## Background
We build powder-coating lines for small shops that paint mixed parts in short runs. Their painters know the strokes, but nobody there programs robots. We need a floor-standing, explosion-protected six-axis painting robot. The painter leads it by hand through a job once, and it then repeats the path. We expect to build 60 a year.

## Goals
- Carry 3 kg, gun and holder included, with its centre of mass up to 250 mm from the last wrist axis.
- Reach 1,929 mm from the vertical turning axis to the wrist centre, and cover parts hanging 0.5 to 2.3 m above the floor.
- Turn through at least 210° on its base.
- Move the arm axes at 100°/s or more and the wrist axes at 450°/s or more.
- Repeat a taught path within ±1 mm.
- Follow one hand at the gun with no more than 50 N, and survive a 200 N downward pull there during teaching.
- Never drop the arm when power or air fails.

## Constraints
- It works in a booth with combustible powder in the air: IEC 60079 series, IP65. Robot safety follows ISO 10218-1.
- The control cabinet stands outside the booth. Compressed air is available at 7 bar.
- Floor: four M16 anchors on a 500 mm square.
- Tool side: ISO 9409-1-31.5-4-M5. The gun has a 16 mm round mounting stub.
- At most 900 mm wide with the arm straight ahead, to pass the booth door.
- At most 420 kg, for a 500 kg hoist.
- Parts and assembly should cost no more than €30,000, without gun and cabinet.

**Design reasoning**

**What the brief means in loads**

The arm must be strong when it runs and nearly weightless when it is led. Outstretched, I estimate 500 N m of weight about the shoulder. Unbalanced, that is 500 / 1.9 = 263 N at the painter's hand, against 50 N allowed. The payload puts 3 × 9.81 × 0.25 = 7.4 N m on the last axis.

## Design decisions

**1. Keep the heavy drives low.**
A main drive (motor, gearbox, clutch) weighs 10.3 kg. At the elbow it would add 10.3 × 9.81 × 0.8 = 81 N m to the shoulder. Both arm drives therefore sit in the turret, and a crank and rear link work the elbow. The three wrist drives weigh 8 kg. In the wrist they would add 8 × 9.81 × 1.16 = 91 N m and need protection among the powder, so they sit in the elbow housing.

**2. Size the links for the hanging parts.**
The shoulder is 784 mm up and 35 mm ahead of the waist axis. The upper arm is 800 mm, and elbow to wrist centre is 1,167 mm. With the elbow at its +60° limit, reach is 1,936 mm. The wrist centre rises to 784 + 800 + 1,167 × sin 57.5° = 2,568 mm.

**3. Disconnect the gearing for teaching.**
Back-driving the motors would be simplest, but a 150:1 reduction multiplies rotor inertia by 22,500. A spring-engaged tooth clutch after each gearbox frees the axis instead, and closes without power. Magnetic encoders on the joints' side of the clutches record the path while the clutches are open.

**4. Balance with air.**
Coil springs would need resetting for each gun. A 100 mm air cylinder on each shoulder pulley is trimmed by a regulator. At 5.8 bar the arm's cylinder gives 4.56 kN × 77 mm = 350 N m at full lean. At 3.6 bar the crank's gives up to 127 N m, of an estimated 146. Check valves in the ports trap the air if a hose fails, and the clutches cannot open without balance pressure. Release needs two agreeing channels: the cabinet's contactor and the arm's own switch.

**5. Purge the arm.**
Flameproof motors would still leave clutches, encoders and switches to protect one by one. Base, turret, covers and elbow form one purged space held above 0.8 mbar, so standard servomotors serve, which also helps the price. An intrinsically safe loop keeps the base's motor and signal sockets dead until the purge is done.

**6. Lay the drives across the turret.**
Outside the cheeks, gearbox and motor would add 93 + 150 = 243 mm a side. They lie inside, and belts, pulleys, clutches, balancers and stops stand out. The cylinders reach 375 mm from the middle and the lids 400 mm.

**7. Match drives to axes.**
A 1 kW motor (3.18 N m) with a 50:1 gearbox and a 3:1 last stage gives 3.18 × 150 × 0.88 = 420 N m. The current limit sets the peak at 750 N m, which puts 250 N m on a gearbox good for 290 and a clutch good for 300. Small 200 W motors at 32:1 drive the wrist.

| Axis | Needed, N m | Rated / peak, N m |
|---|---|---|
| Waist | 87 kg m² (estimate): full speed in 0.24 s at peak | 420 / 750 |
| Shoulder | about 360, balanced by up to 350 | 420 / 750 |
| Elbow | about 146, balanced by up to 127 | 420 / 750, but 250 when painting |
| Roll | 11.0 from payload | 18 / 28 |
| Bend | 8.1 from payload | 18 / 28 |
| Turn | 7.4 from payload | 9 / 14 |

The waist pinion meshes inside a sealed slewing ring. The shoulder belts pull 750 / 0.1146 = 6.5 kN at peak, and a 6814 bearing in each drive plate supports the shaft beside the pulley. The belt's middle still overhangs it by 38 mm. Those 250 N m fall to the gearbox's output bearing, so both bearings need a life test.

**8. Make the arm light, and check it at the ends of travel.**
- The upper arm is a box of ribbed 15 mm aluminium sides and 4 mm webs, bonded and screwed.
- The link carries 750 / 0.23 = 3.3 kN when square to its lever, but 6.5 kN at 60°. That is 21 MPa across the lightening holes.
- The forearm tube is 85 × 2 mm. Even the full 750 N m would stress it to 71 MPa. TIG welding softens the metal at the seams of link and forearm, and their fatigue has to be worked out.
- The elbow housing is an A356 casting with thick knees behind the forearm's flange.

**9. Turn the wrist through nested tubes.**
Roll uses a 41 mm aluminium tube, bend a 31 mm steel tube and turn a 21 mm steel shaft. Mitre gears take the motion round the corners. The turn shaft is the softest, at about 1,250 N m/rad, so its motor is limited to half the others' torque.

**10. Loop the cables outside.**
Two conduits loop from base to turret, and one hangs from turret to elbow. Each motor has one unbroken cable from the base socket. Powder hose and gun cable ride on saddles above the forearm.

## Making 60 a year

- **Base and turret:** laser-cut S235 and a sawn pipe for the neck, welded. Bearing seats are machined afterwards, so those plates carry stock.
- **Elbow housing:** sand cast, with draft and raised pads, then milled.
- **Shafts and pinion:** turned steel; the seats of drive and shoulder shafts and the pinion's bore are ground.
- **Arm sides, pulleys, brackets, wrist housings:** milled aluminium, but steel for the small shoulder pulleys.
- **Forearm and link:** aluminium, TIG welded, then bored.
- **Covers:** rolled aluminium bands with routed ABS lids in conductive paint.
- **Hose saddles:** nylon powder printing, which needs no tool.
- **Gaskets:** cut sponge, with spacers or a machined land that set the squeeze.
- **Bought:** motors, gearboxes, clutches, bearings, belts, mitre gears, cylinders, buffers, valves and gun.

## Assembly and service

1. Bolt the base to trestles that cannot tip, and fit the slewing ring.
2. Lower the turret with its waist gearmotor. Fit dog and clutch from below, set the gear mesh and close the hatch.
3. Fit the shoulder gearmotors, then the upper arm, bearing cartridges, crank, belts and balancers.
4. Add the elbow housing, link and forearm.
5. Slide in the three tubes, then fit wrist belts and drives.
6. Build and shim the wrist on the bench. Fit it, then the gun.
7. Add boards, valves and cables, close the covers and anchor the robot.

Wrist belts change from above without unclamping the pulleys, so the zeros hold.

## Check against the brief

| Target | Verdict |
|---|---|
| 3 kg at 250 mm | Met by drive torque; turn has the least margin, 7.4 of 9 N m |
| Reach 1,929 mm | Met: 1,936 mm |
| Height 0.5 to 2.3 m | Met: up to 2,568 mm, and down to the floor |
| 210° on the base | Met: 240°, less up to 30° for limit switches; 15° a side gives them 15 / 120 = 0.125 s to cut the drive |
| 100 and 450°/s | Met: 120 and 540°/s for one axis at a time; elbow and wrist motors also follow their neighbours, so combined moves can be slower |
| ±1 mm | To be tested; 0.05 mm of waist backlash alone is 1.1 mm in all at full reach, and the play of gearboxes and clutches has to be added |
| 50 N leading force | To be tested; the free wrist leaves the gun's 7.4 N m to the hand, which is 7.4 / 0.193 = 38 N at the end of the gun rod and more nearer the wrist, and at full reach 50 N speeds up the waist's 87 kg m² by only 50 × 1.936² / 87 = 2.2 m/s², so the handle's place, friction and the strokes' acceleration must be worked out first |
| 200 N pull | Missed with the wrist clutches closed: at 250 mm roll gets 75 and bend 55 against 28 N m, turn 50 against 14; otherwise to be tested; the pull alone gives about 20 MPa in the forearm tube |
| No drop | To be tested; brakes, clutches and check valves are there to hold, but without air the shoulder's brake needs 360 / 150 = 2.4 N m, which the motor's order must still name |
| IEC 60079, ISO 10218-1, IP65 | Missed at the waist's stops, which cannot hold an arm that is still driven; otherwise to be tested |
| Floor, tool and gun fittings | Met: four 18 mm holes for M16 on a 500 mm square, four M5 on a 31.5 mm circle, and a clamp for the 16 mm stub |
| Cabinet outside, air at 7 bar | Met: drives and controllers stand in the cabinet, and the balancers take about 5.8 bar at most |
| 900 mm wide | Met: 800 mm |
| 420 kg | Estimated at 345 to 380 kg; to be weighed |
| €30,000 | Not costed; shared main drives, standard motors and welded plate serve it, but prices for 60 a year must be added up before release |

**Trade-offs, and misses that stay open**
- The waist clutch is reached only from underneath, with the robot lifted. Nobody may work under the hoist, so a welded stand comes with the robot. Its four braced legs, 700 mm high, bolt to the floor's own anchors, and the foot plate bolts to their tops before anyone reaches under it. Even outstretched, the arm shifts the robot's weight by only about 500 / (345 × 9.81) = 0.15 m, and the legs stand 0.25 m out.
- The elbow casting sees 15 MPa for each 100 N m, or 63 MPa at rated torque, over a fatigue strength near 60. Peak torque, with the balancer's 127 N m on top, gives 15 × 8.77 = 132 MPa. The wrist belts leave no room for thicker knees, so the controller must hold the elbow drive to 250 N m when painting: 15 × 3.77 = 57 MPa, at the cost of slower starts. That is still too close to 60: the limit must come down further, or the alloy be stronger. This needs a life test.
- The waist buffers take 240 J and the arm brings about 190 J. The drive's 750 N m would use up the other 50 J in 50 / 750 rad = 3.8°, or 9 mm of a 75 mm buffer, so the drive must be cut before contact. Limit switches in the safety circuit must do that, at the cost of some swing. Their place beside the dog's path, their two channels and their poles in the signal socket have to be worked out.
- With the roll clutch closed, a 200 N pull at the tool holder, with the hand turned sideways, makes up to 43 N m, more than that axis holds. Farther out on the gun it makes more. At 250 mm it is 200 / (3 × 9.81) = 6.8 times the payload's weight, so roll gets 75 N m, bend 55 and turn 50. The elbow housing has no room for slip hubs, so the wrist clutches need sloping teeth that ratchet on overload. Their setting, between peak torque and what belt and clutch bear, has to be worked out, and the current limits may have to come down for it.
- The gun's hoses limit each wrist axis to half a turn each way.

**Open points**
- The model that follows still lacks the sloping clutch teeth, the limit switches and the service stand. Its elbow drive still peaks at 750 N m, without the lower limit for painting, and its motors' order names no brake torque.
- The first two, the elbow's limit, the brake torque and the prices hold up its release; the stand must be there before the first clutch service.

design.py (build123d, millimetres) builds the pieces and their assembly, and ends with product, the parts list, where each made piece names the folder of its shop programs. Its other words: bodies: what moves as one, the first standing still; joins: how the copies of a body hold; joints: a tree, each at 0 in the pose drawn; loops: pins that close a linkage; couples: gears, screws, belts and cables; cables: drawn only; order: each copy with the way it comes from, and how far; show: about six seconds of the product at work; stands: false if it is held, hung or bolted down; mounted: what a wall, door or bench holds; yearly: how many are made in a year; spec: the ratings, loads, sizes and flows of such a product; turn: leaves its place by turning; drives: what moves each axis; tools: tool points with their payload; tolerances: datums, sizes and fits that matter, by piece. Part 1 of 6:

FILE: design.py
"""Hand-taught six-axis painting robot with pressurised housings: 3 kg, 1,929 mm, with a powder gun."""

from functools import cache
from math import acos, asin, atan2, cos, degrees, hypot, pi, radians, sin, sqrt, tan
from types import SimpleNamespace as Sizes

from build123d import *


# ---------------------------------------------------------------- axes and pose
SHOULDER_HEIGHT, SHOULDER_AHEAD, ARM_ASIDE = 784, 35, -25
UPPER_ARM, FOREARM, FOREARM_RISE, LEVER = 800, 1160, 130, 230
WRIST_ASIDE, TOOL_DROP, TOOL_AHEAD = 107, 114, 77
POSE = Sizes(waist=-13.5, lean=6, dip=25, bend=33, turn=12.5)
LIMIT = Sizes(waist=120, shoulder=70, elbow_up=60, elbow_down=45, wrist=360, overrun=2.5, elbow_up_overrun=1, crank_middle=12.5)
LEVER_SKEW = degrees(atan2(FOREARM_RISE, FOREARM))  # the lever lies in line with elbow and wrist point
CRANK_ANGLE = POSE.dip - LEVER_SKEW

# ---------------------------------------------------------------- fits and standards
LEAD_IN, PLAY, TIGHT = 0.5, 0.04, 0.04  # chamfer; off a pilot's diameter; on a pressed pin's diameter
DRAW = 0.2  # a pin, journal or flange ends short, so that its screws draw the stack tight
GRIP, EASY = 0.01, 0.1  # on the journal (k5) and off the seat (M7) of a pressed bearing ring; off a large pilot's diameter
SHRINK, BOND = 0.06, 0.02  # on a seat whose hub goes on warm; on a seat whose ring is bonded in, or slides
PITCH = {3: 0.5, 4: 0.7, 5: 0.8, 6: 1, 8: 1.25, 10: 1.5, 12: 1.75, 16: 2}
FINE_PITCH = 1.5
CLEAR = {3: 3.4, 4: 4.5, 5: 5.5, 6: 6.6, 8: 9, 10: 11, 12: 13.5, 16: 17.5}
COUNTERBORE, SUNK_HEAD = {4: 7.5, 5: 10, 8: 14}, 2.24  # for ISO 4762 heads; an ISO 10642 head over its thread
GASKET = Sizes(thick=2.5, squeezed=1.6, spacer=8)  # closed-cell sponge, with a spacer ring at each screw
GLAND = Sizes(thread=40, hole=40.5, bore=32, body=56, high=36, tail=17)  # M40 x 1.5
CONDUIT = 48
RELIEF, FLAT_LONG = Sizes(wide=3, under=2.4), 10  # groove at the end of a fine thread; flat under a set screw
MASTER = Sizes(pin=6, waist=105, shoulder=69, elbow=44, mark=2)  # a pin through two reamed holes sets each main axis to zero; the wrist has witness marks
DRIVER_WAY = 14  # hole for a straight driver
EARTH = {"base": (10, 160), "turret": (-60, 205), "deck": (-12, -85), "forearm": (-184, 30), "tail": (-8, 156), "nose": (-44, 48), "link": (0, 34), "root": 975}
VENT = Sizes(thread=12, tail=10, cheek=(150, 680), elbow=(240, 130))
# Bearings and seals: bore, outside, width
B16008, B32010, B3204, B6205 = Sizes(d=40, D=68, b=9), Sizes(d=50, D=80, b=20), Sizes(d=20, D=47, b=20.6), Sizes(d=25, D=52, b=15)
B6808, B6806, B6804, B6904, B6814 = Sizes(d=40, D=52, b=7), Sizes(d=30, D=42, b=7), Sizes(d=20, D=32, b=7), Sizes(d=20, D=37, b=9), Sizes(d=70, D=90, b=10)
B71810, B71805, NEEDLE = Sizes(d=50, D=65, b=14), Sizes(d=25, D=37, b=14), Sizes(d=30, D=37, b=38)
SHOULDER_SEAL, WRIST_SEAL, FLANGE_SEAL = Sizes(d=58, D=80, b=8), Sizes(d=55, D=63, b=5), Sizes(d=28, D=35, b=4)
PIVOT_SEAL = Sizes(d=32, D=45, b=4)
LINK_CLIP = Sizes(groove=49.5, wide=1.85, thick=1.75, bore=42, gap=9)  # DIN 472 for a bore of 47
SHOULDER_NUT, ROLL_NUT, FLANGE_NUT = Sizes(d=50, D=70, b=14), Sizes(d=50, D=60, b=12, pin=4, pin_at=8.5), Sizes(d=25, D=38, b=7, spacer=4)

# ---------------------------------------------------------------- base
FOOT = Sizes(side=600, thick=20, corner=35, anchors=500, anchor_d=18, dowels=[(-130, -255), (130, -255)], dowel_d=12)
HATCH = Sizes(d=290, thick=5, opening=240, gasket=276, recess=12, circle=258, screws=6)
BOX = Sizes(side=400, top=165, plate=15, toe=275, toe_height=6, crown=210, slot_play=0.6)
SEAT_PLATE, FACING = 18, 2  # the plates above and below the slewing bearing, and what is faced off them after welding
WALL_HEIGHT = BOX.top - SEAT_PLATE - FOOT.thick
ENTRY = Sizes(wide=330, high=112, thick=4, window=(276, 72), glands=(42, 104), motors=(-70, 17), signal=(-22, -22), air=(-120, -90, -60))
# Bulkhead housing of size 24 B for six contact modules, and an M23 socket
MOTOR_SOCKET = Sizes(flange=(140, 43), thick=4, body=(120, 43), high=28, cut_out=(108, 35), holes=(130, 32), modules=6, module=(14.6, 34), behind=14)
SIGNAL_SOCKET = Sizes(thread=20, tail=10, flats=25, coupling=23, high=24)
SLEW = Sizes(d=335, race=270, high=19, step=3, pilot=215, pilot_high=9, inner_circle=240, outer_circle=300, screws=12, head_depth=9, teeth=72, backlash=0.1, nipple=75)
WAIST = Sizes(d=320, thick=SEAT_PLATE, z=BOX.top + SLEW.step + SLEW.high, cable_at=(-55, 25), cable_d=40, floor_d=56, dowels=(15, 195))
ECCENTRIC = Sizes(d=12, throw=0.5, flats=17, head=6)  # sets the waist's backlash
WAIST_DOG = Sizes(at=(0, 57), wide=60, deep=42, corner=8, sunk=8, arm=36, reach=172, low=106, high=144, screws=30)
WAIST_BUFFER = Sizes(d=50, high=75, radius=138, z=121, lug=20, stud=12, stud_long=14)
NECK = Sizes(d=219, wall=6)

# ---------------------------------------------------------------- turret and covers
TURRET_BOX = Sizes(half=180, front=-180, rear=255, bottom=300, plate=15, frame=8, rim=20, panel=2.5, inset=4)
PANEL_MARKS = Sizes(at=(47, 80), start=24, long=45, wide=1.5, deep=0.3)
INSIDE, FLOOR_TOP = TURRET_BOX.half - TURRET_BOX.plate, TURRET_BOX.bottom + TURRET_BOX.plate
DECK = Sizes(high=675, low=540, thick=8, knee=-45, slope=60, radius=10, gland=(-128, 125), lead=(86, -75))
COVER = Sizes(out=400, band_end=397, sheet=2, flange=5, rim=18, lid=20, edge=3, play=0.1, screw_line=391, screw_pitch=70, crown_screws=(75, 105, 135, 165), flange_pitch=220, hole=4, pilot=2.7)
LID_SEAL = Sizes(wide=4, thick=3, squeezed=2.2, at=382.5)
LID_GRIP = Sizes(at=(-62, 137), wide=80, deep=15, high=12, cutter=50)  # two finger recesses under each lid
LID_INSET = COVER.sheet + LID_SEAL.squeezed
# Centre and radius of each corner of the covers, anticlockwise seen from the right
COVER_CORNERS = [(215, 395, 40), (195, 660, 60), (-35, 796, 143), (-140, 395, 40)]
REAR_GLANDS = [(-105, -50), (-40, -50)]  # on the rear panel, seen from behind
CHEEK_PORTS, PORT_D = {"left": (174, 490), "right": (-20, 530)}, 40
JUNCTION = Sizes(at=(165, 610), wide=110, high=100, holes=(100, 90))
JUNCTION_PLUGS = {"supply": (-22, -38), "wrist": (22, -38), "waist clutch": (-36, 38), "shoulder clutch": (-20, 38), "elbow clutch": (-4, 38), "shoulder balance": (16, 26),
                  "elbow balance": (30, 26), "waist encoder": (16, 40), "shoulder encoder": (34, 40), "regulators": (42, -24)}
VALVES, PURGE = Sizes(at=(5, 425), wide=90, high=60, holes=76, plug=62), Sizes(at=(198, 640), d=44, holes=54, breather=4)

# ---------------------------------------------------------------- main drives, along their axes from the gearbox's face
BIG_MOTOR = Sizes(side=80, length=150, pilot=70, circle=90, screw=6, shaft=19, reach=35, flange=8)
SMALL_MOTOR = Sizes(side=60, length=97, pilot=50, circle=70, screw=5, shaft=14, reach=28, flange=7)
GEARBOX = Sizes(flange=122, thick=8, circle=109, pilot=80, body=95, length=93, output=64, face=30, bolts=52, centring=31.5, ratio=50, clocked=20)
DRIVE_SHAFT = Sizes(flange_end=40, neck=34, short=52, long=134, seat=25, key=(8, 7, 56), key_depth=4, washer=5)
WHEEL_WIDTH, WHEEL_BOLTS = 40, 52
WHEEL_DOWEL = Sizes(d=5, long=40, in_clutch=5)
CLUTCH = Sizes(rotor=86, field=95, hub=40, length=60, split=28, stay_at=72, stay=20, stay_long=122)
DRIVE_PLATE = Sizes(d=125, bore=84, thick=25, ear=18, travel=4)
JACK = Sizes(wide=30, long=20, gap=6, screw=35)
PINION = Sizes(module=2.5, teeth=24, backlash=0.1, set_in=0.2, face=24, neck=50, flange=8, long=52, bolts=75, slot=1, stay_angle=30)
WAIST_CENTRES = PINION.module * (SLEW.teeth - PINION.teeth) / 2 + PINION.set_in  # set to 0.05 of backlash, 1.1 in all at full reach
# Grooves of the HTD form: round bottom, flanks at 7 degrees, rounded tips
BELT_8M = Sizes(pitch=8, cord=0.686, groove=5.2, deep=3.55, tip=0.8, flank=7, back=2.5, wide=36, small=30, large=90, flange=82, flange_thick=2)
BELT_5M = Sizes(pitch=5, cord=0.57, groove=3.1, deep=2.15, tip=0.5, flank=7, back=1.7, wide=15, small=24, large=48, flange=42, flange_thick=1)
DRIVE_AT = {"left": (50, 442.7), "right": (170, 449.2)}  # centres for belts of 1200 and 1280

# ---------------------------------------------------------------- shoulder, along its axis from the turret's middle
HOUSING = Sizes(start=138, boss=150, flange=190, flange_end=192, nose=100, end=200, shoulder=72, circle=170, screws=6, head_depth=8)
SHAFT = Sizes(face=120, pilot=40, pilot_high=3, flange=130, flange_end=134, bearing=148, seat=40, bore=17, dowels=100, dowel=12, dowel_in=(8, 12, 7), key=(12, 8, 36), key_depth=5)
PULLEY_FACE = INSIDE + DRIVE_SHAFT.short
SHAFT_END, PULLEY_CLAMP = PULLEY_FACE + WHEEL_WIDTH - 1, Sizes(d=52, thick=20)
# A buffer takes the arm's 59 J at full speed, with the drive still pushing at its peak, in 8 degrees and with 24 kN
BUFFER = Sizes(wide=60, thick=22, long=80, plate=10, radius=98, screws=30, lug=25)
STOP_DOG = Sizes(inner=58, half_angle=42.5, thick=24, dowel=16, dowel_in=(22, 18), dowel_at=(96, 32), screw_at=(74, 26), head_depth=9)
BALANCER = Sizes(at=(-90, 405), plane=317, eye=16, bush=22, eye_wide=20, post=50, pin=25, pilot=6, collar=36, recess=(33, 8),
                 side=116, bore=100, rod=20, start=41, end=258, closed=332, stroke=150)
BALANCER_PINS = {"left": (90, 8), "right": (45, 86)}  # radius and angle on the large pulley
BALANCER_VALVE = Sizes(at=52, side=22, long=34, stud=10, stud_long=7)  # in the port under the piston
LIGHTENING = Sizes(d=44, radius=72, angles=(135, 185, 235, 285))
HUB = Sizes(d=148, pilot=60, pilot_high=5, circle=120, screws=6, head_depth=9)
INDEX = Sizes(wide=18, long=36, thick=1.5, screws=24, line=(0.5, 0.2), flat=72.5, on_boss=147, on_pedestal=-12)  # zero plates of arm and crank
CRANK = Sizes(thick=20, hub=65, tip=30)
PEDESTAL = Sizes(front=80, radius=76, heel=-22, cap=125, spot_face=148)  # its back clears the rear link while the stop pad is squeezed

# ---------------------------------------------------------------- upper arm, rear link and elbow
ARM_BOX = Sizes(half=70, side=15, web=4, foot=74, head=51, web_length=750, screws=6, pocket=10, rim=17, rib=8, ribs=(85, 250, 415, 580, 745))
ARM_TAPER = degrees(asin((ARM_BOX.foot - ARM_BOX.head) / UPPER_ARM))
EAR = Sizes(inner=73, thick=20, radius=58, nose=70, tail=105, lever_tail=175, waist=18, screws=(-45, 8, 85), dowel=50)
PIVOT = Sizes(middle=40, tip=9, tip_high=3, slide=1)  # the outer rings in pedestal and left ear have room to slide either way
ELBOW_DOG = Sizes(at=18, wide=106, thick=32, low=45, pad=(20, 22), screws=76, dowels=28, head_depth=9)  # hangs under the elbow housing
YOKE = Sizes(thick=45, hub=38, horn=14, half=45, low=-58, knee=(50, -45), root=6.5, screws=48)
CAP = Sizes(d=76, high=22, room=46, deep=10, circle=62, head_depth=5, cable_at=5, cable_d=6)
ENCODER = Sizes(d=44, wide=26, holes=[(-17, 0), (17, 0)], spacer=3, board=1.6, post=20, post_pilot=12, post_top=180)
MAGNET = Sizes(d=6, edge=0.3, pocket=6.1, high=3, holder=16, holder_long=8)
LINK_TUBE = Sizes(wide=30, deep=40, wall=3, corner=3, hole=12, pitch=35, holes=19)
EYE = Sizes(radius=30, foot=45, foot_wide=44, wide=30, shoulder=41, gap=2, collar=26)
LINK_LOW = SHAFT.face - CRANK.thick - EYE.gap - EYE.wide / 2
LINK_HIGH = ARM_ASIDE + EAR.inner - EYE.gap - EYE.wide / 2
LINK_SLANT = degrees(atan2(LINK_LOW - LINK_HIGH, UPPER_ARM - 2 * EYE.foot))
LINK_LENGTH = hypot(LINK_LOW - LINK_HIGH, UPPER_ARM - 2 * EYE.foot)
TUB = Sizes(bottom=72, rim=188, wall=6, pads=82, knee_pads=89, soles=90, spot_face=6, front=-110, draft=1.5, stock=3, corner=14, edge=10, lid=3, gland=(-184, -34), lead=(128, -68), rib_top=110, ribs=(-150, -35, 35, 144))
# Thick knees and a gusset carry the forearm from the nose to the ears, with 15 MPa and 0.5 mrad for each 100 N m. Left side, right side, rear face and top of each
KNEES = [(-106, -57, -73, 97), (60, 112, -32, 93), (-64, 64, -55, TUB.pads), (-112, -29, -32, 88), (29, 70, -36, 88)]
KNEE_FILLET = 4  # where the nose walls stand on the first three
NOSE_WALLS = [(-58, 58, -98), (-130, -50, -90), (50, 130, -84), (71, 95, -70)]  # these rise to the rim
TUB_PLAN = [(-60, -109), (60, -109), (280, -55), (280, 186), (-225, 186), (-225, -68)]
LID_SCREWS = [(-70, -97), (70, -97), (165, -73), (270, -47), (271, 63), (270, 176), (144, 177), (35, 177), (-35, 177), (-150, 177), (-215, 176), (-216, 57), (-215, -60)]

# ---------------------------------------------------------------- wrist drives in the elbow housing
SMALL_GEARBOX = Sizes(length=58, shaft=14, reach=26, ratio=16)
SMALL_CLUTCH = Sizes(side=64, d=56, length=30, split=17, hub=26)
BRACKET = Sizes(thick=12, half=32, foot=47, foot_high=10, screws=41, hole=7, corner=3.5, head_depth=5.5, gap=1, shoulder=33)
TAIL = Sizes(start=-8, thick=21)  # bracket of the bearing behind the three pulleys
WRIST_PULLEY = Sizes(hub=68, hub_long=8, turn_hub_long=16, wide=16, shoulder=30)
CLAMP_BUSHES = {"roll": Sizes(d=40, D=56, b=24), "bend": Sizes(d=30, D=47, b=24), "turn": Sizes(d=20, D=37, b=24)}
WRIST_KEY, WRIST_KEY_DEPTH = (6, 6, 16), 3.5  # DIN 6885 for a shaft of 20
MAGNET_RING = Sizes(d=68, D=80, b=8)
# Each drive's place across the housing (belts of 375, 565 and 375), and where the teeth of its pulleys begin
WRIST_DRIVES = {"roll": (-95.6, -84), "bend": (191.5, -59), "turn": (95.6, -42)}
RING_STARTS = {axis: y + WRIST_PULLEY.wide if axis == "turn" else y - MAGNET_RING.b for axis, (_, y) in WRIST_DRIVES.items()}
RING_BOARD = Sizes(wide=50, start=-94, end=136, spacer=5, holes=[(x, y) for y in (-75, -34, 44, 130) for x in (-18, 18)])  # its sensors lie 0.5 over the rings
RING_PLUGS = {"wrist": (0, 119), "roll clutch": (16, 104), "bend clutch": (0, 104), "turn clutch": (-16, 104), "elbow encoder": (0, 44)}
# The board hangs face down from a carrier, which is dowelled on two pillars: it lifts off for a change of belts, and comes back to the same zero.
CARRIER = Sizes(sole=178, thick=6, at=(35, 72), pillar=(12, 44), screws=30, slot=1)

# ---------------------------------------------------------------- forearm, along its axis from the wrist point toward the elbow
ROOT_FACE = FOREARM + TUB.front
ROOT_RING = Sizes(d=116, thick=8, pilot=56, pilot_high=6, spigot=90, room=80, long=50, circle=68, screws=6)
ROOT = Sizes(d=100, bore=88, cone=(820, 870), socket=15, screw_at=1017)
TUBE = Sizes(d=85, wall=2)
NOSE = Sizes(start=69, end=220, cone=20, tip=89, room=83, shoulder=61.5, shoulder_long=9)
ROLL_TUBE = Sizes(d=41, wall=3.5, start=95, end=FOREARM - 68, ground=51, journal=B6808.d)
BEND_TUBE = Sizes(d=31, wall=2.5, start=46, end=FOREARM - 35, ground=(24, 33), journal=B6806.d)
TURN_SHAFT = Sizes(d=21, wall=5, start=18, end=FOREARM + TAIL.start + TAIL.thick, ground=(27, 48), journal=B6804.d)
SADDLE = Sizes(at=(365, 920), rise=86, sole=6, long=64, wide=44, hose=42, wall=4, ring=20, screws=24)
RIVET_NUT = Sizes(d=6, long=11, head=9, head_high=0.8, thread=6)  # M4
TIE = Sizes(wide=4.8, thick=1.3, head=6, forearm=(226, 252), from_end=14, cord=3, loop=32)

# ---------------------------------------------------------------- wrist and gun
ROLL = Sizes(d=96, start=-49, end=54, neck=84, neck_end=60, room=70, room_end=35.5, throat=68.5, seat=39, screw_at=53, blend=6)
SPINDLE = Sizes(head=72, start=46, mouth=44, bearing=63, bore=38, tail=47, end=115)
SEAL_CAP = Sizes(thick=8, spigot=1, bore=61, circle=82, head_depth=4.2)
ROLL_CAP = Sizes(d=88, long=50, room=66, spigot=3, play=0.2, end_wall=5, edge=4, circle=78, head_depth=8)
BEND = Sizes(d=86, half=44, leg=72, leg_end=64, mitre=4, room=54, room_deep=(36, 46), shoulder=33.5, circle=56)
MITRE_COVER = Sizes(long=112, wide=82, thick=5, edge=2.5, screws=(44, 62))
FLANGE = Sizes(d=40, under=0.02, start=74, face=88, circle=31.5, pilot=20, pilot_deep=4, dowel=5)  # ISO 9409-1-31.5-4-M5: rim 40 h8, recess 20 H7
# The mitre gears are lapped in pairs; the shim behind each is picked to its marked mounting distance, for 0.02 of backlash
MITRE_BACKLASH, SHIM = 0.02, 0.5
BIG_MITRE = Sizes(module=2, teeth=32, face=10, back=34.5, hub=42, recess=33, screw_at=54, bolts=41, heads=49, head_seat=31, dowel=4)
SMALL_MITRE = Sizes(module=1.5, teeth=30, face=8, back=24.5, hub=32, hub_end=33.5, mounting=38)
CROSS = Sizes(bearings=(41, 62), collar=24, shoulder=30, key_angle=-90)
BRUSH = Sizes(thread=5, long=13, pin=2.4, pin_long=4.5, nose=88, barrel=36.4)  # earths the wrist across its bearings
KNUCKLE = Sizes(d=70, steps=[(70, 30), (58, 52), (42, TOOL_AHEAD)], socket=40, screw_at=65, grip=39)
ROD = Sizes(d=16, end=193, flat=7)
JAW = Sizes(at=155, long=36, thick=12, gap=1, margin=11, screws=9)
GUN = Sizes(aside=32, stub=153, start=200, body=42, joint=392, end=785)


# ================================================================ places and features
BASED = (Align.CENTER, Align.CENTER, Align.MIN)
SUNK = (Align.CENTER, Align.CENTER, Align.MAX)
CENTRE = [(0, 0)]
FLIP = Rot(180, 0, 0)


def polar(radius, angle, about=(0, 0)):
    return about[0] + radius * cos(radians(angle)), about[1] + radius * sin(radians(angle))


def circle_of(d, count, first=0, about=(0, 0)):
    return [polar(d / 2, first + 360 * k / count, about) for k in range(count)]


def border(wide, high, across=2, down=2, about=(0, 0)):
    """Evenly spaced points round a rectangle."""
    return [(about[0] + wide * (i / (across - 1) - 0.5), about[1] + high * (j / (down - 1) - 0.5))
            for i in range(across) for j in range(down) if i in (0, across - 1) or j in (0, down - 1)]


def facing(origin, z, x):
    return Plane(origin, x_dir=x, z_dir=z).location


def on_top(points, z):
    """Mouths of holes in a face that looks up. A mouth's z points out of the metal, as a screw's does."""
    return [Pos(x, y, z) for x, y in points]


def beneath(points, z):
    return [Pos(x, y, z) * FLIP for x, y in points]


def on_edge(point, z, angle):
    return facing((*point, z), (*polar(1, angle), 0), (0, 0, 1))


def around(d, z, count=1, first=0):
    return [on_edge(polar(d / 2, first + 360 * k / count), z, first + 360 * k / count) for k in range(count)]


def drilled(mouths, d, depth):
    with Locations(*mouths):
        Cylinder(d / 2, depth, align=SUNK, mode=Mode.SUBTRACT)


def tapped(mouths, d, depth):
    """Blind threads, with the tap drill's hole three pitches deeper."""
    drilled(mouths, round(d - PITCH[d], 1), depth + 3 * PITCH[d])
    drilled(mouths, d, depth)


def seat(mouths, d, depth):
    """Reamed or bored holes with a lead-in."""
    drilled(mouths, d, depth)
    with Locations(*mouths):
        Cone(d / 2, d / 2 + LEAD_IN, LEAD_IN, align=SUNK, mode=Mode.SUBTRACT)


def counterbored(mouths, d, depth, head_depth):
    drilled(mouths, CLEAR[d], depth)
    drilled(mouths, COUNTERBORE[d], head_depth)


def countersunk(mouths, d, depth):
    drilled(mouths, CLEAR[d], depth)
    with Locations(*mouths):
        Cone(d / 2, SUNK_HEAD * d / 2, (SUNK_HEAD - 1) * d / 2, align=SUNK, mode=Mode.SUBTRACT)


def disc(d, start, end, mode=Mode.ADD):
    with Locations((0, 0, start)):
        Cylinder(d / 2, end - start, align=BASED, mode=mode)


def block(wide, deep, start, end, at=(0, 0), mode=Mode.ADD):
    with Locations((*at, start)):
        Box(wide, deep, end - start, align=BASED, mode=mode)


def spun(points):
    with BuildSketch(Plane.XZ) as section:
        Polygon(*points, align=None)
    revolve(section.sketch, Axis.Z)


def turned(start, outside, inside=(), edge=LEAD_IN):
    """A body about z from steps of (diameter, where it ends), with every outer corner chamfered."""
    def stairs(steps):
        ends = [start, *(z for _, z in steps)]
        return [Vector(d / 2, z) for (d, end), begin in zip(steps, ends) for z in (begin, end)]

    corners = stairs(outside) + stairs(inside or [(0, outside[-1][1])])[::-1]
    points = []
    for before, corner, after in zip(corners[-1:] + corners, corners, corners[1:] + corners[:1]):
        come, go = corner - before, after - corner
        size = min(edge, 0.4 * come.length, 0.4 * go.length)
        broken = corner.X > 0 and come.cross(go).Z > 0 and size > 0
        points += [corner - come.normalized() * size, corner + go.normalized() * size] if broken else [corner]
    spun([(p.X, p.Y) for p in points])


def flat(height, start, end, angle=0):
    """A flat on a shaft, for a set screw."""
    with Locations(Rot(0, 0, angle)):
        block(10, 40, start, end, (height + 5, 0), Mode.SUBTRACT)


def keyseat(d, middle, wide, long, depth, angle=0):
    with BuildSketch(Plane(on_edge(polar(d / 2 - depth, angle), middle, angle))) as slot:
        SlotOverall(long, wide)
    extrude(slot.sketch, depth + GRIP, mode=Mode.SUBTRACT)


def keyway_top(d, key, depth):
    return d / 2 - depth + key[1] + 0.3  # DIN 6885


def keyway(d, key, depth, length):
    top = keyway_top(d, key, depth)
    block(top, key[0], 0, length, (top / 2, 0), Mode.SUBTRACT)


def wrist_keyseat(end, angle=0):
    """Open at the shaft's end."""
    keyseat(TURN_SHAFT.journal, end, WRIST_KEY[0], 2 * WRIST_KEY[2], WRIST_KEY_DEPTH, angle)


def witness_marks(mouths):
    drilled(mouths, MASTER.mark, 1)


def tangents(corners):
    """The angle of the outward normal of each straight between circles (x, y, radius) that follow anticlockwise."""
    return [degrees(atan2(v - y, u - x) - acos((r - s) / hypot(u - x, v - y)))
            for (x, y, r), (u, v, s) in zip(corners, corners[1:] + corners[:1])]


def wrapped(corners, inset=0):
    """The face that a band round these circles encloses."""
    normals = tangents(corners)
    with BuildSketch(mode=Mode.PRIVATE) as face:
        with BuildLine():
            for k, (x, y, r) in enumerate(corners):
                u, v, s = corners[(k + 1) % len(corners)]
                if r > inset:
                    CenterArc((x, y), r - inset, normals[k - 1], (normals[k] - normals[k - 1]) % 360)
                Line(polar(r - inset, normals[k], (x, y)), polar(s - inset, normals[k], (u, v)))
        make_face()
    return face.sketch


def along_cover(inset, pitch):
    """Points on the straights of the covers' outline, each with the angle of its normal."""
    points = []
    for first, second, normal in zip(COVER_CORNERS, COVER_CORNERS[1:] + COVER_CORNERS[:1], tangents(COVER_CORNERS)):
        a, b = (Vector(polar(r - inset, normal, (x, y))) for x, y, r in (first, second))
        margin = (b - a).normalized() * 12
        spans = max(1, round((b - a).length / pitch))
        points += [(tuple(a + margin + (b - a - margin * 2) * (k / spans))[:2], normal) for k in range(spans + 1)]
    return points


def half_tooth(radius, module, teeth, backlash):
    """Half the angle, in radians, of a 20 degree involute tooth at this radius."""
    pitch_radius = module * teeth / 2
    pressure = acos(min(1, pitch_radius * cos(radians(20)) / radius))
    return (pi * module / 2 - backlash) / (2 * pitch_radius) + tan(radians(20)) - radians(20) - tan(pressure) + pressure


def gear_face(module, teeth, root, tip, backlash):
    foot = max(root, module * teeth / 2 * cos(radians(20)))
    radii = [foot + (tip - foot) * share for share in (0, 0.1, 0.3, 0.6, 1)]
    with BuildSketch(mode=Mode.PRIVATE) as face:
        with BuildLine():
            for k in range(teeth):
                def flank(side, tooth=k):
                    angles = [360 * tooth / teeth + side * degrees(half_tooth(r, module, teeth, backlash)) for r in radii]
                    return [polar(root, angles[0]), *map(polar, radii, angles)]

                for points in (flank(-1), flank(1)):
                    Spline(*points[1:])
                    if foot > root:
                        Line(*points[:2])
                RadiusArc(flank(-1)[-1], flank(1)[-1], -tip)
                RadiusArc(flank(1)[0], flank(-1, k + 1)[0], -root)
        make_face()
    return face.sketch


def pulley_d(belt, teeth):
    return round(belt.pitch * teeth / pi - 2 * belt.cord, 2)


def groove_points(belt, teeth):
    return circle_of(pulley_d(belt, teeth) - 2 * belt.deep + belt.groove, teeth)


def groove_half(belt, teeth, inset=0):
    """One side of the groove on the x axis, or a line inside it: the bottom, both ends of the flank, and the end of the tip's round."""
    radius, bottom = pulley_d(belt, teeth) / 2, belt.groove / 2
    centre, along, across = Vector(groove_points(belt, teeth)[0]), Vector(polar(1, belt.flank)), Vector(polar(1, belt.flank + 90))
    beside = centre + across * (bottom + belt.tip)
    flank = along * (sqrt((radius - belt.tip) ** 2 - beside.dot(across) ** 2) - beside.dot(along))
    foot = centre + across * (bottom - inset)
    return centre - Vector(bottom - inset, 0), foot, foot + flank, (beside + flank).normalized() * (radius + inset)


def toothed_rim(belt, teeth, start, end):
    half = groove_half(belt, teeth)

    def side(k, way):
        return [Vector(p.X, way * p.Y).rotate(Axis.Z, 360 * k / teeth) for p in half]

    with BuildSketch(Plane.XY.offset(start)) as rim:
        with BuildLine(mode=Mode.PRIVATE) as tooth:
            ThreePointArc(side(0, -1)[1], *half[:2])
            for way in (-1, 1):
                Line(*side(0, way)[1:3])
                RadiusArc(*side(0, way)[2:], -way * belt.tip)
            RadiusArc(half[-1], side(1, -1)[-1], -pulley_d(belt, teeth) / 2)
        make_face([edge.rotate(Axis.Z, 360 * k / teeth) for k in range(teeth) for edge in tooth.edges()])
    extrude(rim.sketch, end - start, dir=(0, 0, 1))


# ---------------------------------------------------------------- patterns that two pieces share
ANCHORS = border(FOOT.anchors, FOOT.anchors)
HATCH_SCREWS, HATCH_LAND = circle_of(HATCH.circle, HATCH.screws, 30), HATCH.recess - GASKET.squeezed
ENTRY_SCREWS, AIR_PORTS = border(ENTRY.wide - 20, ENTRY.high - 20, 4, 2), [(x, ENTRY.signal[1]) for x in ENTRY.air]
MOTOR_SOCKET_SCREWS = border(*MOTOR_SOCKET.holes, about=ENTRY.motors)
MODULES = [(k - (MOTOR_SOCKET.modules - 1) / 2) * MOTOR_SOCKET.module[0] for k in range(MOTOR_SOCKET.modules)]
SLEW_INNER, SLEW_OUTER = circle_of(SLEW.inner_circle, SLEW.screws), circle_of(SLEW.outer_circle, SLEW.screws)
WAIST_DOWELS = [polar(SLEW.outer_circle / 2, angle) for angle in WAIST.dowels]
PINION_AT = (0, -WAIST_CENTRES)
STAY_AT = polar(CLUTCH.stay_at, PINION.stay_angle, PINION_AT)
WAIST_DOG_SCREWS, WAIST_MASTER = circle_of(WAIST_DOG.screws, 2, about=WAIST_DOG.at), [polar(SLEW.outer_circle / 2, MASTER.waist)]
SHOULDER_MASTER, ARM_MASTER, EAR_MASTER = [(0, MASTER.shoulder)], [(0, UPPER_ARM + MASTER.elbow)], [polar(MASTER.elbow, 90 - LEVER_SKEW)]
ELBOW_DOG_SCREWS, ELBOW_DOG_DOWELS = (circle_of(apart, 2, about=(0, ELBOW_DOG.at)) for apart in (ELBOW_DOG.screws, ELBOW_DOG.dowels))
YOKE_SCREWS, YOKE_THREADS = ([polar(YOKE.screws, angle, (0, y)) for angle in (225, 270, 315)] for y in (0, UPPER_ARM))
STOP_DOG_DOWELS, STOP_DOG_SCREWS = ([polar(radius, way * angle) for way in (-1, 1)] for radius, angle in (STOP_DOG.dowel_at, STOP_DOG.screw_at))
BUFFER_ANGLE, BUFFER_PLANE = STOP_DOG.half_angle + LIMIT.shoulder + LIMIT.overrun, PULLEY_FACE - STOP_DOG.thick / 2
BUFFER_SCREWS, PIN_SEATS = circle_of(BUFFER.screws, 2, 90), [polar(*pin) for pin in BALANCER_PINS.values()]
PANEL_HEIGHT = {"front": DECK.high - DECK.thick - TURRET_BOX.bottom, "rear": DECK.low - DECK.thick - TURRET_BOX.bottom}
PANEL_SCREWS = {end: border(2 * INSIDE - TURRET_BOX.rim, PANEL_HEIGHT[end] - TURRET_BOX.rim, 4, rows) for end, rows in (("front", 4), ("rear", 3))}
COVER_SCREWS = [point for point, _ in along_cover(COVER.sheet + COVER.rim / 2 + 1, COVER.flange_pitch)]
COVER_START, COVER_BOTTOM = TURRET_BOX.half + GASKET.squeezed, COVER_CORNERS[0][1] - COVER_CORNERS[0][2]
GEARBOX_SCREWS, OUTPUT_SCREWS, WHEEL_SCREWS = circle_of(GEARBOX.circle, 4), circle_of(GEARBOX.bolts, 6), circle_of(WHEEL_BOLTS, 6, 30)
HOUSING_SCREWS, HUB_SCREWS, SHAFT_DOWELS = circle_of(HOUSING.circle, HOUSING.screws), circle_of(HUB.circle, HUB.screws), circle_of(SHAFT.dowels, 2, 90)
JUNCTION_SCREWS, INDEX_SCREWS = border(*JUNCTION.holes), circle_of(INDEX.screws, 2, 90)
BOSS_INDEX, PEDESTAL_INDEX = on_edge((0, -INDEX.flat), INDEX.on_boss, -90), on_edge((-PEDESTAL.front, INDEX.on_pedestal), EAR.thick / 2, 180)
HUB_MARK = around(HUB.d, SHAFT.face - 4, first=270)
WHEEL_DOWELS, ARM_DOWELS = circle_of(WHEEL_BOLTS, 3, 60), circle_of(SHAFT.dowels, 2)
PINION_SCREWS, PINION_DOWELS = circle_of(PINION.bolts, 6, 30), circle_of(PINION.bolts, 3, 60)
VALVE_SCREWS, PURGE_SCREWS = circle_of(VALVES.holes, 2), circle_of(PURGE.holes, 2, 90)
SHOULDER_AT = (-SHOULDER_AHEAD, SHOULDER_HEIGHT)
CHEEK_SCREWS, ARM_HUB_SCREWS = circle_of(HOUSING.circle, HOUSING.screws, 90, SHOULDER_AT), circle_of(HUB.circle, HUB.screws, 90)
FLOOR_SCREWS, CRANK_DOWELS = circle_of(GEARBOX.circle, 4, about=PINION_AT), circle_of(SHAFT.dowels, 2, -LIMIT.crank_middle)
JUNCTION_THREADS, AIR_THREADS = border(*JUNCTION.holes, about=JUNCTION.at), circle_of(VALVES.holes, 2, 0, VALVES.at) + circle_of(PURGE.holes, 2, 90, PURGE.at)
CAP_SCREWS = circle_of(CAP.circle, 4, 45)
WEB_SCREWS = border(2 * ARM_BOX.half - ARM_BOX.side, ARM_BOX.web_length - 70, 2, ARM_BOX.screws, (0, ARM_BOX.web_length / 2 + 20))
LEVER_AT = polar(LEVER, -LEVER_SKEW)
EAR_MIDDLE = EAR.inner + EAR.thick / 2
KNEE_SCREWS, EAR_SCREWS = ([(way * EAR_MIDDLE, y) for way in (-1, 1) for y in row] for row in (EAR.screws[:1], EAR.screws[1:]))
PLATE_STAY = (0, CLUTCH.stay_at)
EAR_DOWELS = [(way * EAR_MIDDLE, EAR.dowel) for way in (-1, 1)]
MOTOR_PULLEY_LONG = WRIST_PULLEY.wide + 2 * BELT_5M.flange_thick
BRACKET_BACK = {axis: y + WRIST_PULLEY.wide + BELT_5M.flange_thick + BRACKET.gap + BRACKET.thick for axis, (_, y) in WRIST_DRIVES.items()}
BRACKET_SCREWS = [point for middle in [*[(x, BRACKET_BACK[axis] - BRACKET.thick / 2) for axis, (x, _) in WRIST_DRIVES.items()], (0, TAIL.start + TAIL.thick / 2)]
                  for point in circle_of(2 * BRACKET.screws, 2, about=middle)]
CARRIER_DOWELS = circle_of(2 * CARRIER.at[0], 2, about=(0, CARRIER.at[1]))
CARRIER_SCREWS = [point for middle in CARRIER_DOWELS for point in circle_of(CARRIER.screws, 2, 90, middle)]
BIG_FLANGE, SMALL_FLANGE = circle_of(BIG_MOTOR.circle, 4, 45), circle_of(SMALL_MOTOR.circle, 4, 45)
ROOT_SCREWS = circle_of(ROOT_RING.circle, ROOT_RING.screws)
SEAL_CAP_SCREWS, ROLL_CAP_SCREWS, LEG_SCREWS = circle_of(SEAL_CAP.circle, 4, 45), circle_of(ROLL_CAP.circle, 4, 45), circle_of(BEND.circle, 4, 45)
RING_GEAR_SCREWS, MITRE_SCREWS = circle_of(BIG_MITRE.bolts, 4, 45), border(*MITRE_COVER.screws)
SPIGOT_DOWELS, RING_GEAR_DOWELS = circle_of(BIG_MITRE.bolts, 2), circle_of(BIG_MITRE.bolts, 2, 90)
TOOL_SCREWS, TOOL_DOWEL = circle_of(FLANGE.circle, 4, 45), [polar(FLANGE.circle / 2, 270)]
MITRE_FACE = Rot(0, 45, 0) * Pos(1, 0, BEND.mitre)
KNUCKLE_PAD = facing((TOOL_DROP - FLANGE.face, 0, 0), (-1, 0, 0), (0, -1, 0))


# ================================================================ base
def make_foot_plate():
    with BuildPart() as plate:
        with BuildSketch() as outline:
            Rectangle(FOOT.side, FOOT.side)
            chamfer(outline.vertices(), FOOT.corner)
            fillet(outline.vertices(), FOOT.thick)
        extrude(amount=FOOT.thick)
        drilled(beneath(ANCHORS, 0), FOOT.anchor_d, FOOT.thick)
        seat(beneath(FOOT.dowels, 0), FOOT.dowel_d, FOOT.thick)
        drilled(beneath(CENTRE, 0), HATCH.opening, FOOT.thick)  # way in for the waist clutch
        seat(beneath(CENTRE, 0), HATCH.d, HATCH_LAND)
        drilled(beneath(CENTRE, 0), HATCH.gasket + 1, HATCH.recess)
        drilled(beneath(HATCH_SCREWS, 0), 6, FOOT.thick)
        tapped(on_top([EARTH["base"]], FOOT.thick), 5, 11)
    return plate.part


def base_wall(slots_at):
    """The four walls cross in halving slots, and are pushed out against the slots' outer flanks; their ends stand out as the gussets."""
    with BuildSketch() as outline:
        half = [(BOX.toe, 0), (BOX.toe, BOX.toe_height), (BOX.crown, WALL_HEIGHT)]
        Polygon(*half, *[(-x, y) for x, y in half[::-1]], align=None)
        with Locations(*circle_of(BOX.side - BOX.plate - BOX.slot_play, 2, about=(0, slots_at))):
            Rectangle(BOX.plate + BOX.slot_play, WALL_HEIGHT + BOX.slot_play, mode=Mode.SUBTRACT)
    extrude(outline.sketch, BOX.plate)


def make_side_wall():
    with BuildPart() as wall:
        base_wall(0)
    return wall.part


def make_front_wall():
    with BuildPart() as wall:
        base_wall(WALL_HEIGHT)
    return wall.part


def make_rear_wall():
    with BuildPart() as wall:
        base_wall(WALL_HEIGHT)
        with BuildSketch(), Locations((0, WALL_HEIGHT / 2)):
            RectangleRounded(*ENTRY.window, 8)
        extrude(amount=BOX.plate, mode=Mode.SUBTRACT)
        drilled([Pos(0, WALL_HEIGHT / 2) * mouth for mouth in on_top(ENTRY_SCREWS, BOX.plate)], 5, BOX.plate)
    return wall.part


def make_top_plate():
    with BuildPart() as plate:
        with BuildSketch():
            RectangleRounded(BOX.side, BOX.side, 4)
        extrude(amount=SEAT_PLATE)
        seat(on_top(CENTRE, SEAT_PLATE), SLEW.pilot, SEAT_PLATE)
        drilled(on_top(SLEW_INNER, SEAT_PLATE), 8, SEAT_PLATE)
        seat(on_top(WAIST_MASTER, SEAT_PLATE), MASTER.pin, 10)
    return plate.part


def make_hatch():
    """It bottoms on the foot plate's land, in a register on the waist's axis, and so centres the encoder's post."""
    with BuildPart() as hatch:
        disc(HATCH.d - EASY, 0, HATCH.thick)
        drilled(beneath(HATCH_SCREWS, 0), CLEAR[6], HATCH.thick)
        seat(beneath(CENTRE, 0), ENCODER.post_pilot, HATCH.thick)
    return hatch.part


def make_hatch_gasket():
    with BuildPart() as gasket:
        disc(HATCH.gasket, 0, GASKET.thick)
        disc(HATCH.opening, 0, GASKET.thick, Mode.SUBTRACT)
        drilled(beneath(HATCH_SCREWS, 0), CLEAR[6], GASKET.thick)
    return gasket.part


def dog_leg(start, end, play=0, mode=Mode.ADD):
    with BuildSketch(Plane.XY.offset(start)) as leg, Locations(WAIST_DOG.at):
        RectangleRounded(WAIST_DOG.wide - play, WAIST_DOG.deep - play, WAIST_DOG.corner)
    extrude(leg.sketch, end - start, mode=mode)


def make_waist_dog():
    """Its leg is socketed in the waist ring and hangs through the slewing ring; its arm swings between the buffers."""
    dog, top = WAIST_DOG, WAIST.z + WAIST_DOG.sunk
    with BuildPart() as part:
        dog_leg(dog.high, top, EASY)
        with BuildSketch(Plane.XY.offset(dog.low)) as arm:
            root = dog.at[1] + dog.deep / 2
            half = [(dog.wide / 2 + 1, root - dog.deep - 1), (dog.wide / 2 + 1, root), (dog.arm / 2, root + 30), (dog.arm / 2, dog.reach)]
            Polygon(*half, *[(-x, y) for x, y in half[::-1]], align=None)
            fillet(arm.vertices(), dog.corner + 1)
        extrude(amount=dog.high - dog.low)
        tapped(on_top(WAIST_DOG_SCREWS, top), 12, 28)
    return part.part


LUG_MOUTH = on_top([(0, WAIST_BUFFER.z - FOOT.thick)], WAIST_BUFFER.lug)


def make_buffer_lug():
    """Stands between foot plate and top plate."""
    with BuildPart() as lug:
        block(WAIST_BUFFER.d, WALL_HEIGHT, 0, WAIST_BUFFER.lug, (0, WALL_HEIGHT / 2))
        drilled(LUG_MOUTH, WAIST_BUFFER.stud, WAIST_BUFFER.lug)
    return lug.part


def magnet_pocket(mouths):
    drilled(mouths, MAGNET.pocket, MAGNET.high)


def make_encoder_post():
    e, start = ENCODER, HATCH_LAND - HATCH.thick + DRAW
    with BuildPart() as post:
        turned(start, [(e.post_pilot + TIGHT, HATCH_LAND), (e.post, e.post_top - PIVOT.tip_high), (PIVOT.tip, e.post_top)])
        tapped(beneath(CENTRE, start), 8, 18)
        magnet_pocket(on_top(CENTRE, e.post_top))
    return post.part


def screwed_sheet(wide, high, thick, screws, hole, window=None, corner=3):
    with BuildSketch() as outline:
        RectangleRounded(wide, high, corner)
        if window:
            RectangleRounded(*window, 8, mode=Mode.SUBTRACT)
        with Locations(*screws):
            Circle(hole / 2, mode=Mode.SUBTRACT)
    extrude(outline.sketch, thick)


def make_entry_panel():
    with BuildPart() as panel:
        screwed_sheet(ENTRY.wide, ENTRY.high, ENTRY.thick, ENTRY_SCREWS, CLEAR[5])
        drilled(beneath([(x, 0) for x in ENTRY.glands], 0), GLAND.hole, ENTRY.thick)
        with BuildSketch(), Locations(ENTRY.motors):
            RectangleRounded(*MOTOR_SOCKET.cut_out, 2)
        extrude(amount=ENTRY.thick, mode=Mode.SUBTRACT)
        drilled(beneath(MOTOR_SOCKET_SCREWS, 0), 4, ENTRY.thick)
        drilled(beneath([ENTRY.signal], 0), SIGNAL_SOCKET.thread + 0.5, ENTRY.thick)
        drilled(beneath(AIR_PORTS, 0), VENT.thread + 0.5, ENTRY.thick)
    return panel.part


def make_entry_gasket():
    with BuildPart() as gasket:
        screwed_sheet(ENTRY.wide, ENTRY.high, GASKET.thick, ENTRY_SCREWS, GASKET.spacer, ENTRY.window)
    return gasket.part


# ================================================================ turret
def make_waist_ring():
    """It swings about one dowel as the eccentric on the other is turned in its slot, which takes the pinion into mesh."""
    with BuildPart() as ring:
        disc(WAIST.d, 0, WAIST.thick)
        drilled(beneath([*SLEW_OUTER, STAY_AT, *WAIST_MASTER], 0), CLEAR[8], WAIST.thick)
        seat(beneath(WAIST_DOWELS[:1], 0), 8, WAIST.thick)
        with BuildSketch(), Locations(WAIST_DOWELS[1]):
            SlotCenterToCenter(4 * ECCENTRIC.throw, ECCENTRIC.d, rotation=WAIST.dowels[1])
        extrude(amount=WAIST.thick, mode=Mode.SUBTRACT)
        drilled(beneath([WAIST.cable_at], 0), WAIST.cable_d, WAIST.thick)
        drilled(beneath([PINION_AT], 0), GEARBOX.output + 1, WAIST.thick)
        seat(beneath([PINION_AT], 0), B16008.D - GRIP, B16008.b)
        tapped(beneath(ENCODER.holes, 0), 3, 7)
        dog_leg(0, WAIST_DOG.sunk, mode=Mode.SUBTRACT)
        drilled(beneath(WAIST_DOG_SCREWS, 0), CLEAR[12], WAIST.thick)
    return ring.part


def make_neck():
    with BuildPart() as neck:
        with BuildSketch(Plane.XY.offset(WAIST.z + WAIST.thick)):
            Circle(NECK.d / 2)
            Circle(NECK.d / 2 - NECK.wall, mode=Mode.SUBTRACT)
        extrude(amount=TURRET_BOX.bottom - WAIST.z - WAIST.thick)
    return neck.part


def make_turret_floor():
    box = TURRET_BOX
    with BuildPart() as floor:
        block(2 * INSIDE, box.rear - box.front - 2 * (box.inset + box.frame), 0, box.plate, (0, (box.rear + box.front) / 2))
        seat(on_top([PINION_AT], box.plate), GEARBOX.pilot, box.plate)
        drilled(beneath(FLOOR_SCREWS, 0), 6, box.plate)
        drilled(beneath([WAIST_DOG.at], 0), WAIST.floor_d, box.plate)  # way for the leads, and for the dog's screws
        drilled(beneath(SLEW_OUTER, 0), DRIVER_WAY, box.plate)
        drilled(beneath([STAY_AT], 0), 20, box.plate)  # way for the driver to the stay's screw
        tapped(on_top([EARTH["turret"]], box.plate), 5, 10)
    return floor.part


BELT_ANGLE = {side: degrees(atan2(SHOULDER_HEIGHT - z, -SHOULDER_AHEAD - y)) for side, (y, z) in DRIVE_AT.items()}
LIFTING_MOUTH = [on_edge(polar(COVER_CORNERS[2][2], 90, COVER_CORNERS[2]), TURRET_BOX.plate / 2, 90)]  # for an eye bolt


def drive_slots(side):
    return circle_of(GEARBOX.circle, 4, BELT_ANGLE[side], DRIVE_AT[side])


def cheek(side):
    """Seen from the right. The gearmotor slides in slots to tension its belt."""
    box, axis, drive = TURRET_BOX, SHOULDER_AT, DRIVE_AT[side]
    with BuildSketch() as outline:
        add(wrapped([(box.rear, box.bottom, 0), *COVER_CORNERS[1:3], (box.front, box.bottom, 0)]))
        with Locations(drive):
            SlotCenterToCenter(DRIVE_PLATE.travel, GEARBOX.pilot + 0.4, rotation=BELT_ANGLE[side], mode=Mode.SUBTRACT)
        with Locations(*drive_slots(side)):
            SlotCenterToCenter(DRIVE_PLATE.travel, CLEAR[6], rotation=BELT_ANGLE[side], mode=Mode.SUBTRACT)
    extrude(outline.sketch, box.plate)
    outer = (lambda points: on_top(points, box.plate)) if side == "right" else (lambda points: beneath(points, 0))
    seat(outer([axis]), HOUSING.boss, box.plate)
    drilled(outer(CHEEK_SCREWS), 8, box.plate)
    drilled(outer([CHEEK_PORTS[side]]), PORT_D, box.plate)
    drilled(outer([BALANCER.at]), CLEAR[16], box.plate)
    seat(outer([BALANCER.at]), BALANCER.pin, BALANCER.pilot + 1)
    tapped(outer(COVER_SCREWS), 5, 9)
    drilled(outer(drive_slots("left" if side == "right" else "right")), DRIVER_WAY, box.plate)  # to the screws of the gearmotor opposite
    tapped(LIFTING_MOUTH, 10, 20)


def make_left_cheek():
    with BuildPart() as plate:
        cheek("left")
        tapped(beneath(JUNCTION_THREADS, 0), 3, 7)
        drilled(beneath([VENT.cheek], 0), VENT.thread, TURRET_BOX.plate)
    return plate.part


def make_right_cheek():
    with BuildPart() as plate:
        cheek("right")
        tapped(on_top(AIR_THREADS, TURRET_BOX.plate), 5, 9)
        drilled(beneath([PURGE.at], 0), PURGE.breather, TURRET_BOX.plate)  # outside air to the back of the purge switch
    return plate.part


JACK_MOUTH = [on_edge((JACK.long / 2, 0), TURRET_BOX.plate / 2, 0)]


def make_jack_lug():
    """Its screw pushes the drive plate away from the shoulder, and holds it against the belt's pull."""
    with BuildPart() as lug:
        block(JACK.long, JACK.wide, 0, TURRET_BOX.plate)
        drilled(JACK_MOUTH, 8, JACK.long)
    return lug.part


DECK_FOOT = DECK.knee + (DECK.high - DECK.low) / tan(radians(DECK.slope))


def make_deck():
    """It falls away behind the shoulder, so that the crank can swing down, and on through its buffer's stroke."""
    shift = DECK.thick * tan(radians(DECK.slope / 2))
    upper = [(TURRET_BOX.front, DECK.high), (DECK.knee, DECK.high), (DECK_FOOT, DECK.low), (TURRET_BOX.rear, DECK.low)]
    lower = [(y - shift * (k in (1, 2)), z - DECK.thick) for k, (y, z) in enumerate(upper)]
    with BuildPart() as deck:
        with BuildSketch(Plane.YZ) as section:
            Polygon(*lower, *upper[::-1], align=None)
            for corner, outside in ((upper[1], True), (lower[1], False), (upper[2], False), (lower[2], True)):
                fillet(section.vertices().sort_by_distance((*corner, 0))[0], DECK.radius + DECK.thick * outside)
        extrude(amount=INSIDE, both=True)
        drilled(on_top([DECK.gland], DECK.low), GLAND.hole, DECK.thick)
        drilled(on_top([DECK.lead], DECK.high), CAP.cable_d, DECK.thick)
        drilled(on_top([EARTH["deck"]], DECK.high), 5, DECK.thick)
    return deck.part


def turret_frame(end, thick, hole, gap=0):
    wide, high = 2 * INSIDE, PANEL_HEIGHT[end]
    with BuildPart() as frame:
        screwed_sheet(wide - gap, high - gap, thick, PANEL_SCREWS[end], hole, (wide - 2 * TURRET_BOX.rim, high - 2 * TURRET_BOX.rim), 1)
    return frame.part


def turret_panel(end):
    screwed_sheet(2 * INSIDE - 1, PANEL_HEIGHT[end] - 1, TURRET_BOX.panel, PANEL_SCREWS[end], CLEAR[5])

def make_front_frame():
    return turret_frame("front", TURRET_BOX.frame, 5)


def make_rear_frame():
    return turret_frame("rear", TURRET_BOX.frame, 5)


def make_front_gasket():
    return turret_frame("front", GASKET.thick, GASKET.spacer, gap=1)


def make_rear_gasket():
    return turret_frame("rear", GASKET.thick, GASKET.spacer, gap=1)


MARKS_MIDDLE = PANEL_MARKS.start + (PANEL_MARKS.long - PANEL_HEIGHT["front"]) / 2


def make_front_panel():
    with BuildPart() as panel:
        turret_panel("front")
        for x in PANEL_MARKS.at:
            block(PANEL_MARKS.wide, PANEL_MARKS.long, TURRET_BOX.panel - PANEL_MARKS.deep, TURRET_BOX.panel, (x, MARKS_MIDDLE), Mode.SUBTRACT)
    return panel.part


def make_rear_panel():
    with BuildPart() as panel:
        turret_panel("rear")
        drilled(beneath(REAR_GLANDS, 0), GLAND.hole, TURRET_BOX.panel)
    return panel.part


# ================================================================ shoulder covers, seen from the right
def lid_screws(inset):
    """Along the straights, clear of the finger recesses, and over the crown."""
    straights = [((x, y), normal) for (x, y), normal in along_cover(inset, COVER.screw_pitch) if all(hypot(x - at, y - COVER_BOTTOM) > LID_GRIP.wide / 2 for at in LID_GRIP.at)]
    return straights + [(polar(COVER_CORNERS[2][2] - inset, normal, COVER_CORNERS[2]), normal) for normal in COVER.crown_screws]


def lid_screw_mouths(inset, way=1):
    return [on_edge(point, way * COVER.screw_line, normal) for point, normal in lid_screws(inset)]


GRIP_FLOOR, GRIP_CENTRES = COVER.band_end - LID_GRIP.high, [(x, COVER_BOTTOM + LID_INSET + LID_GRIP.deep - LID_GRIP.cutter / 2) for x in LID_GRIP.at]


def make_right_cover_band():
    with BuildPart() as band:
        with BuildSketch(Plane.XY.offset(COVER_START)):
            add(wrapped(COVER_CORNERS))
            add(wrapped(COVER_CORNERS, COVER.sheet), mode=Mode.SUBTRACT)
        extrude(amount=COVER.band_end - COVER_START)
        drilled(lid_screw_mouths(0), COVER.hole, COVER.sheet)
        for x in LID_GRIP.at:
            block(LID_GRIP.wide, 2 * COVER.sheet, GRIP_FLOOR, COVER.band_end, (x, COVER_BOTTOM), Mode.SUBTRACT)
    return band.part


def make_right_cover_lid():
    with BuildPart() as lid:
        with BuildSketch(Plane.XY.offset(COVER.out - COVER.lid)):
            add(wrapped(COVER_CORNERS, LID_INSET))
        extrude(amount=COVER.lid)
        fillet(lid.edges().group_by(Axis.Z)[-1], COVER.edge)
        drilled(lid_screw_mouths(LID_INSET), COVER.pilot, 12)
        with BuildSketch(Plane.XY.offset(GRIP_FLOOR)), Locations(*GRIP_CENTRES):
            SlotOverall(LID_GRIP.wide, LID_GRIP.cutter)
        extrude(amount=LID_GRIP.high, mode=Mode.SUBTRACT)
    return lid.part


def make_lid_seal():
    """Stuck round the lid's edge, and drawn as thick as it is before the band squeezes it."""
    with BuildPart() as seal:
        with BuildSketch():
            add(wrapped(COVER_CORNERS, LID_INSET - LID_SEAL.thick))
            add(wrapped(COVER_CORNERS, LID_INSET), mode=Mode.SUBTRACT)
        extrude(amount=LID_SEAL.wide / 2, both=True)
    return seal.part


def other_hand(piece):
    with BuildPart() as mirrored:
        mirror(piece, about=Plane.XY)
    return mirrored.part


def make_left_cover_band():
    return other_hand(make_right_cover_band())


def make_left_cover_lid():
    return other_hand(make_right_cover_lid())


def cover_ring(inset, thick, hole):
    with BuildPart() as ring:
        with BuildSketch():
            add(wrapped(COVER_CORNERS, inset))
            add(wrapped(COVER_CORNERS, COVER.sheet + COVER.rim), mode=Mode.SUBTRACT)
        extrude(amount=thick)
        drilled(beneath(COVER_SCREWS, 0), hole, thick)
    return ring.part


def make_cover_flange():
    """The band is drawn tight round it before its seam is welded."""
    return cover_ring(COVER.sheet + COVER.play, COVER.flange, CLEAR[5])


def make_cover_gasket():
    return cover_ring(0, GASKET.thick, GASKET.spacer)


# ================================================================ main drives
def drive_shaft(clutch_at, flange, neck):
    """Bolts to the gearbox's flange. The wheel runs free on it; the clutch's hub is pressed on, keyed twice, and clamped against the end of the wheel's track."""
    s, end = DRIVE_SHAFT, clutch_at + CLUTCH.length - DRAW
    with BuildPart() as shaft:
        turned(GEARBOX.face - 4, [(GEARBOX.centring - PLAY, GEARBOX.face), (flange, s.flange_end), *neck, (NEEDLE.d, clutch_at), (s.seat + 2 * GRIP, end)])
        drilled(on_top(OUTPUT_SCREWS, s.flange_end), CLEAR[6], s.flange_end - GEARBOX.face)
        for angle in (0, 180):
            keyseat(s.seat, end, s.key[0], 2 * s.key[2], s.key_depth, angle)  # open at the end: the hub goes on over a guide key, and the keys go in last
        tapped(on_top(CENTRE, end), 10, 23)
    return shaft.part


def make_drive_shaft():
    """Its flange runs in the drive plate's bearing, which takes the belt's pull."""
    return drive_shaft(DRIVE_SHAFT.short + WHEEL_WIDTH, B6814.d + GRIP, [(DRIVE_SHAFT.neck, DRIVE_SHAFT.short)])


def make_waist_shaft():
    journal = FLOOR_TOP - WAIST.z
    return drive_shaft(DRIVE_SHAFT.long + PINION.long, GEARBOX.output, [(B16008.d + GRIP, journal), (DRIVE_SHAFT.neck, DRIVE_SHAFT.long)])
